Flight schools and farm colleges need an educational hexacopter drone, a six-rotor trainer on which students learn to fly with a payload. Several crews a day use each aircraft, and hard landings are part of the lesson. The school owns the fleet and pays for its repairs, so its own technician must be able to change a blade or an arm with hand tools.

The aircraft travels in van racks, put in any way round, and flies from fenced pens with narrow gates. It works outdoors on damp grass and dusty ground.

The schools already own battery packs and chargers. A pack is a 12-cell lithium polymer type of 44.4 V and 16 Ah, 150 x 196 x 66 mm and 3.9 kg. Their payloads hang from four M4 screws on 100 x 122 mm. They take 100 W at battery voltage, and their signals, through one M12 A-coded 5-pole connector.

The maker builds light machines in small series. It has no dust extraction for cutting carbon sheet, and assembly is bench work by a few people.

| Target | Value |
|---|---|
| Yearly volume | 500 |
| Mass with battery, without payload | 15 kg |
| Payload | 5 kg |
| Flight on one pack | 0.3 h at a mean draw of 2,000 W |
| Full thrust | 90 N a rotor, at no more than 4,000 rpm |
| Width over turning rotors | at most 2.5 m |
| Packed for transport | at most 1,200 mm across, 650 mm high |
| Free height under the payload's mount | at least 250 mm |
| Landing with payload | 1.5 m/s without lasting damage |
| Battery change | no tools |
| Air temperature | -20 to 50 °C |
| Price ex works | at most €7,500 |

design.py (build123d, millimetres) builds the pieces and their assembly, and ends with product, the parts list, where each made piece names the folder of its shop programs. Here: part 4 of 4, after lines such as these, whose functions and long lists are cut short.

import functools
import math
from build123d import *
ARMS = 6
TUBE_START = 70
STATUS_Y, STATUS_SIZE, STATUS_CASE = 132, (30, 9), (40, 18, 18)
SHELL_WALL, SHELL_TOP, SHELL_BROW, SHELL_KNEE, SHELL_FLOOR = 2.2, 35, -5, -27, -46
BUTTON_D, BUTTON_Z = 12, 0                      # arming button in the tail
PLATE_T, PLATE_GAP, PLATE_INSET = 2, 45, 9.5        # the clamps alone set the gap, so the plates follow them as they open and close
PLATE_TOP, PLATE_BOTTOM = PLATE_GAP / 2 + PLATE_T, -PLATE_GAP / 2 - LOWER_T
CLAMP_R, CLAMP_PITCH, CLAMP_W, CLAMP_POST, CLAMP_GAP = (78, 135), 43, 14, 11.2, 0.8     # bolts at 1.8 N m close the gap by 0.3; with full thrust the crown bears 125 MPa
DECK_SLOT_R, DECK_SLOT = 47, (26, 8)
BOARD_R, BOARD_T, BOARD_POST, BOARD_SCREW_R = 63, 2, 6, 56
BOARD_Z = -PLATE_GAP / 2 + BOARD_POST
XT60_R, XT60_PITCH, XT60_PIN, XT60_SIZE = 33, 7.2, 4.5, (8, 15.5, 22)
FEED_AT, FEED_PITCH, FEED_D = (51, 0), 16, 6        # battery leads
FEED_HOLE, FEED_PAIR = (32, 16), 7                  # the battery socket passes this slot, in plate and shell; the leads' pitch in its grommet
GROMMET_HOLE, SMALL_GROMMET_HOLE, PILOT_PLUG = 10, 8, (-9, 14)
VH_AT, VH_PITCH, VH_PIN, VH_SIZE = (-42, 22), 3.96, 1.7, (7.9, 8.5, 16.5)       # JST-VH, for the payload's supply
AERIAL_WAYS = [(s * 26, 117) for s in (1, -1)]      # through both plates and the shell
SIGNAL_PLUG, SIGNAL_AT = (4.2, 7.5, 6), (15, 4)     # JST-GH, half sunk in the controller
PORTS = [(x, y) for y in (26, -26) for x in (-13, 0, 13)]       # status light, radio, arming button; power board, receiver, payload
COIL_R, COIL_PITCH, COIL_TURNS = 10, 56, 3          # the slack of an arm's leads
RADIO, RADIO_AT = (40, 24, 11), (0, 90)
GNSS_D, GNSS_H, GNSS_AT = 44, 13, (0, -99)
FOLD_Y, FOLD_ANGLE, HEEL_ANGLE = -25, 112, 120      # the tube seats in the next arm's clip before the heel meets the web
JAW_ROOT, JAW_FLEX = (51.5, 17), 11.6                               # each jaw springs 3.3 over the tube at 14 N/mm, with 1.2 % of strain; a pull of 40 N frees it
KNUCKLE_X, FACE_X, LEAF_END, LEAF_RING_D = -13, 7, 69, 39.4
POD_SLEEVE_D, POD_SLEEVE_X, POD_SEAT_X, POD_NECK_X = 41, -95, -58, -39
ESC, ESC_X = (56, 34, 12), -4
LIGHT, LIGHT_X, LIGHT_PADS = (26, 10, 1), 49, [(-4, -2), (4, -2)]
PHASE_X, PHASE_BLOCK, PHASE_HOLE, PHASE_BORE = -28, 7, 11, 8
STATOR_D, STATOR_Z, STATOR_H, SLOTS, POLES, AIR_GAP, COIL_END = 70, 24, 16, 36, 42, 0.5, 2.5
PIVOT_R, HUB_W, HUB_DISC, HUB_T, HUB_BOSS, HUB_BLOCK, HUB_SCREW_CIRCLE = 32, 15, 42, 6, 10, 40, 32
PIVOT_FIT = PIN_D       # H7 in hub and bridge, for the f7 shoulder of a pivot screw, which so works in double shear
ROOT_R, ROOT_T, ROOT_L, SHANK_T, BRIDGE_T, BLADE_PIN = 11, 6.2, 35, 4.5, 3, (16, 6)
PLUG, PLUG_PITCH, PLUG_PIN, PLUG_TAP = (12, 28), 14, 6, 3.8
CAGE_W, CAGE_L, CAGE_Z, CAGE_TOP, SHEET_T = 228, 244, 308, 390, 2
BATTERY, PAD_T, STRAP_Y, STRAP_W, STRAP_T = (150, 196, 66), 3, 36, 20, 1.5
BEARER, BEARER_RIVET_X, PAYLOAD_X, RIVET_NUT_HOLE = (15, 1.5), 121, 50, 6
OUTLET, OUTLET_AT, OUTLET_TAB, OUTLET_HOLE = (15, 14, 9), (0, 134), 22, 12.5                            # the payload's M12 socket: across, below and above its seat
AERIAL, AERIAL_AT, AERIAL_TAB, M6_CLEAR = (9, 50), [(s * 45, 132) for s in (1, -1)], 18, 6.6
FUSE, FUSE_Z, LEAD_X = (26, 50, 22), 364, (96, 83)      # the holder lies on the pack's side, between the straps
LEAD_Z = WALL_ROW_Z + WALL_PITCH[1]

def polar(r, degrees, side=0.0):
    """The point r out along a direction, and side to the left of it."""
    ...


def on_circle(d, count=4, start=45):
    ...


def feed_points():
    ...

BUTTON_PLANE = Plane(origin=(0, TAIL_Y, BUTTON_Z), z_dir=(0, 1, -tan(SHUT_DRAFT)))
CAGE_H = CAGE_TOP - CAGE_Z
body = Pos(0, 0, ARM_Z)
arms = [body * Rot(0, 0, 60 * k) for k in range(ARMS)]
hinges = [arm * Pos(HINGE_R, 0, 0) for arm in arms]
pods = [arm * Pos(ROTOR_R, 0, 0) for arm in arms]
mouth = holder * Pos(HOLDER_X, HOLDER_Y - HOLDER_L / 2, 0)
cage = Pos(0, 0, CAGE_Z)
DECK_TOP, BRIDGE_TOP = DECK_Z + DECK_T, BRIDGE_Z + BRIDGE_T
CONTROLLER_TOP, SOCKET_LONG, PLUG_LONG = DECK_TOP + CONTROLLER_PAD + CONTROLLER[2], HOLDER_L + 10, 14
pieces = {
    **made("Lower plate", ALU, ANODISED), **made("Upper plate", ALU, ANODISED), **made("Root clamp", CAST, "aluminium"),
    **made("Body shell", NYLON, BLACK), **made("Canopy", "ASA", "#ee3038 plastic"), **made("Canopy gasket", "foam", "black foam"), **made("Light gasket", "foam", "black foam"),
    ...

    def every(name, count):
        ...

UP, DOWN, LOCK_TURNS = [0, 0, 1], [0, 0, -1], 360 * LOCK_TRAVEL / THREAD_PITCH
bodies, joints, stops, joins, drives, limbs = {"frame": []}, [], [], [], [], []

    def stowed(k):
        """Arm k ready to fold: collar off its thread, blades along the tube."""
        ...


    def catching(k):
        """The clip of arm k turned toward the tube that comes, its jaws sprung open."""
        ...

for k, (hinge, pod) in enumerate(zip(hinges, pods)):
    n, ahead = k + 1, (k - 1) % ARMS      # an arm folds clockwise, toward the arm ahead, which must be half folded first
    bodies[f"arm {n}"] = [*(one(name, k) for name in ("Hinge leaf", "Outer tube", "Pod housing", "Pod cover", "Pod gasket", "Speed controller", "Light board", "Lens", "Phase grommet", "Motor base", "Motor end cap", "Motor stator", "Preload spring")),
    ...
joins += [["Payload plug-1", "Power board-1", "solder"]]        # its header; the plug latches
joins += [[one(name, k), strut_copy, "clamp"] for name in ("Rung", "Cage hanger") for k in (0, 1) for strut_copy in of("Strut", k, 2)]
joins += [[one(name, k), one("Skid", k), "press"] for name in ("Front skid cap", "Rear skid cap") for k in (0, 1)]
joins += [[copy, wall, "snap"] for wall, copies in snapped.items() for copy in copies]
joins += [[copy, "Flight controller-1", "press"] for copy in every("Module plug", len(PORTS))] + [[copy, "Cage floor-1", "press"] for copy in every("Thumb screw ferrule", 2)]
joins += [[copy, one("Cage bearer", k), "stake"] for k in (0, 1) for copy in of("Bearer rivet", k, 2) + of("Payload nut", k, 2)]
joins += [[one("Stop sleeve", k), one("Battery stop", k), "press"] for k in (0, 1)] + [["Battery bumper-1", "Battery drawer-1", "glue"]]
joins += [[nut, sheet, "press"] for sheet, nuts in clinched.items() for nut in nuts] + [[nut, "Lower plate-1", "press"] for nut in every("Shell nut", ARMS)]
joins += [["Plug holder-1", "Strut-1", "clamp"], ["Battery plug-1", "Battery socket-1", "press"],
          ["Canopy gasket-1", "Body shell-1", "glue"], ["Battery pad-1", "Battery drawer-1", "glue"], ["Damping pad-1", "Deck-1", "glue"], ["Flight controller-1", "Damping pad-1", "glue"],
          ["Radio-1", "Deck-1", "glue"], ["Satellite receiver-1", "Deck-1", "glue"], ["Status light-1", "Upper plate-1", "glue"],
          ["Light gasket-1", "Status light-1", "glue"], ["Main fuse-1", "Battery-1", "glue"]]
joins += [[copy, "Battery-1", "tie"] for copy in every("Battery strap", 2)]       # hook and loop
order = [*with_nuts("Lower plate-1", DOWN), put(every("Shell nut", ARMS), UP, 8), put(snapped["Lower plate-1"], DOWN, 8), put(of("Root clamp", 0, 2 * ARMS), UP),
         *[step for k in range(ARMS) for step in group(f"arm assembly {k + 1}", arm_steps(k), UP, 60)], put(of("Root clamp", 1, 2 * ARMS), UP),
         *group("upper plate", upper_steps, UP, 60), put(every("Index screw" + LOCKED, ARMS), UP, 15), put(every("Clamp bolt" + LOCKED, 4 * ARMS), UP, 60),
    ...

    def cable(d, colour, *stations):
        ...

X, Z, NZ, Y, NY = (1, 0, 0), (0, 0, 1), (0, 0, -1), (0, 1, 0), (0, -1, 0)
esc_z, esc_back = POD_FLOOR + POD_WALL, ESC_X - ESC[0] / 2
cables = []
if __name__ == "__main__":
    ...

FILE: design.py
    for k, (arm, hinge, pod) in enumerate(zip(arms, hinges, pods)):
        limb = f"arm {k + 1}"

        def through_arm(start, y, z, end_y):
            """The leads lie side by side in a loose coil in the inner tube, so that their fields cancel: it pays out 80 mm, and folding takes 50."""
            coil = [("frame", arm, (TUBE_START + 28 + COIL_PITCH * i / 4, *polar(COIL_R, start + 90 * i)), (COIL_PITCH / math.tau, *polar(COIL_R, start + 90 * i + 90)))
                    for i in range(4 * COIL_TURNS + 1)]
            return [("frame", arm, (TUBE_START + 2, y, z), X), *coil, ("frame", hinge, (KNUCKLE_X - 10, y, z), X),
                    (limb, hinge, (LEAF_END, y, z), X), (limb, pod, (POD_SEAT_X - 20, y, z), X), (limb, pod, (esc_back, end_y, esc_z + 4), X)]

        top = BOARD_Z + BOARD_T + XT60_SIZE[2]
        for colour, y, start in (("red", XT60_PITCH / 2, 73), ("black", -XT60_PITCH / 2, 107)):
            cables.append(cable(3.5, colour, ("frame", arm, (XT60_R, y, top), Z), ("frame", arm, (XT60_R + 11, y / 2, top + 11), X), *through_arm(start, y / 2, 2, 2.8 * y)))
        signal_top = CONTROLLER_TOP + SIGNAL_PLUG[2] / 2
        cables.append(cable(2, "grey", ("frame", arm, (*SIGNAL_AT, signal_top), Z), ("frame", arm, (30, 6.5, signal_top + 6.5), X), ("frame", arm, (DECK_SLOT_R, 9, DECK_TOP + 8), NZ),
                            ("frame", arm, (DECK_SLOT_R, 9, PLATE_TOP - 4), NZ), *through_arm(40, 5, 0, 14.5)))
        for colour, (x, y) in zip(("red", "yellow", "blue"), on_circle(4.2, 3, 0)):
            run_z = esc_z + ESC[2] - 2.5        # the phase leads run the controller's length, so that the cover opens by 45 mm
            cables.append(cable(3.5, colour, (limb, pod, (ESC_X + ESC[0] / 2 - PHASE_BLOCK - 1, 2.1 * y, run_z), (-1, 0, 0)), (limb, pod, (PHASE_X + x + 11, 2.1 * y, run_z), (-1, 0, 0)),
                                (limb, pod, (PHASE_X + x, y, run_z + 11), Z), (limb, pod, (PHASE_X + x, y, STATOR_Z - COIL_END), Z)))
        for colour, (y, z) in zip(("red", "black"), LIGHT_PADS):
            cables.append(cable(1.2, colour, (limb, pod, (ESC_X + ESC[0] / 2, y, esc_z + 4), X), (limb, pod, (LIGHT_X, y, esc_z + LIGHT[1] / 2 + z), X)))
    world, pack_x, door_y = Location(), BATTERY[0] / 2, -CAGE_L / 2
    fuse_x = pack_x + FUSE[2] / 2
    cables.append(cable(FEED_D, "red", ("frame", world, (pack_x, 70, FUSE_Z), (1, -1, 0)), ("frame", world, (fuse_x, FUSE[1] / 2, FUSE_Z), NY)))
    inside = {"red": ((fuse_x, -FUSE[1] / 2, FUSE_Z), NY), "black": ((pack_x, -70, LEAD_Z), (1, -1, 0))}
    for colour, (x, y), exit_x, s in zip(("red", "black"), feed_points(), LEAD_X, (1, -1)):
        pole, pair = -s * PLUG_PITCH / 2, FEED_AT[1] + s * FEED_PAIR / 2
        cables.append(cable(FEED_D, colour, ("frame", body, (x, y, BOARD_Z), NZ), ("frame", body, (x, pair, SHELL_FLOOR + 4), NZ), ("frame", body, (x, pair, SHELL_FLOOR - 2), NZ),
                            ("frame", body, (x + 18, pair, SHELL_FLOOR - 25), (1, 0, -0.4)),
                            ("frame", mouth, (-26, SOCKET_LONG + 24 + 3 * s, pole / 2 + 6), (1, 0, -0.55)), ("frame", mouth, (0, SOCKET_LONG, pole), NY)))
        cables.append(cable(FEED_D, colour, ("frame", world, *inside[colour]), *(("frame", world, (exit_x, door_y + by, LEAD_Z), NY) for by in (4, -5)),
                            ("frame", world, (exit_x + 26, door_y - 30 + 4 * s, LEAD_Z + 14 - 4 * s), (1, 0, 0.5)), ("frame", mouth, (0, -PLUG_LONG - 16, pole), Y), ("frame", mouth, (0, -PLUG_LONG, pole), Y)))

    def from_port(port, d, colour, heading, *stations):
        """A lead that rises from one of the flight controller's plugs and arches over that way."""
        (x, y), top = PORTS[port], CONTROLLER_TOP + SIGNAL_PLUG[2] / 2
        arch = (x + 7 * heading[0], y + 7 * heading[1], top + 6.5)
        return cable(d, colour, ("frame", body, (x, y, top), Z), ("frame", body, arch, heading), *(("frame", body, *station) for station in stations))

    way_x, way_y = AERIAL_WAYS[0]
    cables += [from_port(0, 2, "black", Y, ((-26, RADIO_AT[1] - 14, DECK_TOP + 16), Y), ((-12, RADIO_AT[1] + 18, DECK_TOP + 10), (0, 1, -0.5)), ((-10, STATUS_Y - STATUS_CASE[1] / 2, PLATE_TOP + 12), Y)),
               from_port(1, 2, "black", Y, ((0, RADIO_AT[1] - RADIO[1] / 2, DECK_TOP + 5), Y)),
               from_port(2, 2, "black", Y, ((way_x - 1.4, RADIO_AT[1], DECK_TOP + 15), Y), ((way_x - 1.4, way_y, PLATE_TOP + 4), NZ), ((way_x - 1.4, way_y, PLATE_TOP - 6), NZ),
                         ((10, way_y, BUTTON_Z + 2), (-1, 0, 0)), (tuple(BUTTON_PLANE.from_local_coords((0, 0, -16))), Y)),
               from_port(3, 2, "white", (-1, 0, 0), ((-DECK_SLOT_R, -8, DECK_TOP + 6), NZ), ((-DECK_SLOT_R, -8, PLATE_TOP), NZ), ((-22, 14, 14), X), ((*PILOT_PLUG, BOARD_Z + BOARD_T), NZ)),
               from_port(4, 2, "black", NY, ((0, GNSS_AT[1] + GNSS_D / 2, DECK_TOP + 6), NY))]
    for s, (x, y), aerial_at in zip((1, -1), AERIAL_WAYS, AERIAL_AT):
        cables.append(cable(2, "black", ("frame", body, (s * RADIO[0] / 2, RADIO_AT[1], DECK_TOP + 6), (s, 0, 0)), ("frame", body, (x + s * 5, RADIO_AT[1] + 13, DECK_TOP + 6), Y),
                            *(("frame", body, (x + s * 1.4, y, z), NZ) for z in (PLATE_TOP + 3, SHELL_FLOOR - 4)), *(("frame", cage, (*aerial_at, z), NZ) for z in (CAGE_H, 8))))

    def to_outlet(s):
        """Between the inner clamps to the tail, down beside an aerial's lead, and into the payload's socket."""
        return [(body, (s * 4, CLAMP_R[0], 4), Y), (body, (s * 17, way_y - 10, -4), (s, 1, -0.8)), *((body, (s * (way_x - 1.3), way_y, z), NZ) for z in (-PLATE_GAP / 2 + 3, SHELL_FLOOR - 4)),
                *((cage, (s * 1.5, OUTLET_AT[1], z), NZ) for z in (CAGE_H, OUTLET[2]))]

    (x, y), top, slot = VH_AT, BOARD_Z + BOARD_T + VH_SIZE[2], polar(DECK_SLOT_R, -60, -8)
    supply = [(body, (x, y, top), Z), (body, (x, y + 12, top + 12), Y), (body, (x + 18, y + 34, 15), (1, 1, -0.3)), *to_outlet(-1)]
    signals = from_port(5, 2, "grey", NY, ((*slot, DECK_TOP + 6), NZ), ((*slot, PLATE_TOP), NZ), ((6, -28, 12), (-0.3, 1, 0)), ((4, 30, 12), Y))
    signals["through"] += cable(2, "grey", *(("frame", *station) for station in to_outlet(1)))["through"]
    cables += [cable(3.2, "black", *(("frame", *station) for station in supply)), signals]

    each = lambda name, value: {f"{name} {n}": value for n in range(1, ARMS + 1)}
    packed = {name: value for k in range(ARMS) for name, value in stowed(k).items()}
    caught = {name: value for k in range(ARMS) for name, value in catching(k).items()}
    jaws = lambda angle: {limb["name"]: angle for limb in limbs}
    show = [{"move": each("rotor", 1800), "seconds": 2.5, "steady": True}, {"move": {**packed, **caught}, "seconds": 0.8}, {"move": each("fold", FOLD_ANGLE), "seconds": 1.2},
            {"move": jaws(0), "seconds": 0.2}, {"move": jaws(JAW_FLEX), "seconds": 0.2}, {"move": each("fold", 0), "seconds": 1}, {"move": dict.fromkeys({**packed, **caught}, 0), "seconds": 0.6}]

    product = {
        "name": "Educational hexacopter drone", "yearly": 500, "pieces": pieces, "bodies": bodies, "joins": joins, "joints": joints, "stops": stops, "drives": drives, "limbs": limbs,
        "tools": [{"on": "Cage bearer-1", "at": [0, 0, CAGE_Z - BEARER[0]], "payload_kg": 5}], "balances": True, "cables": cables, "order": order, "show": show,
        "tolerances": {name: {"datums": [[HUB_BLOCK / 2 + 3, HUB_W / 2 - 1.5, 0]], "features": [{"at": [s * PIVOT_R, 0, z], "d": PIVOT_FIT, "size": "H7", "position": 0.02} for s in (1, -1)]}
                       for name, z in (("Propeller hub", HUB_BOSS - 1), ("Hub bridge", BRIDGE_T / 2))},
        "carries": [{"on": every("Cage bearer", 2), "newtons": 50}],
        "spec": {"grams": 15000, "volts": 44.4, "watts": 2000, "run_hours": 0.3, "rpm": 4000, "celsius": [-20, 50], "use": "outdoor",
                 "loads": [{"on": "Propeller hub-1", "newtons": 90, "way": UP}]},      # a rotor's full thrust
    }
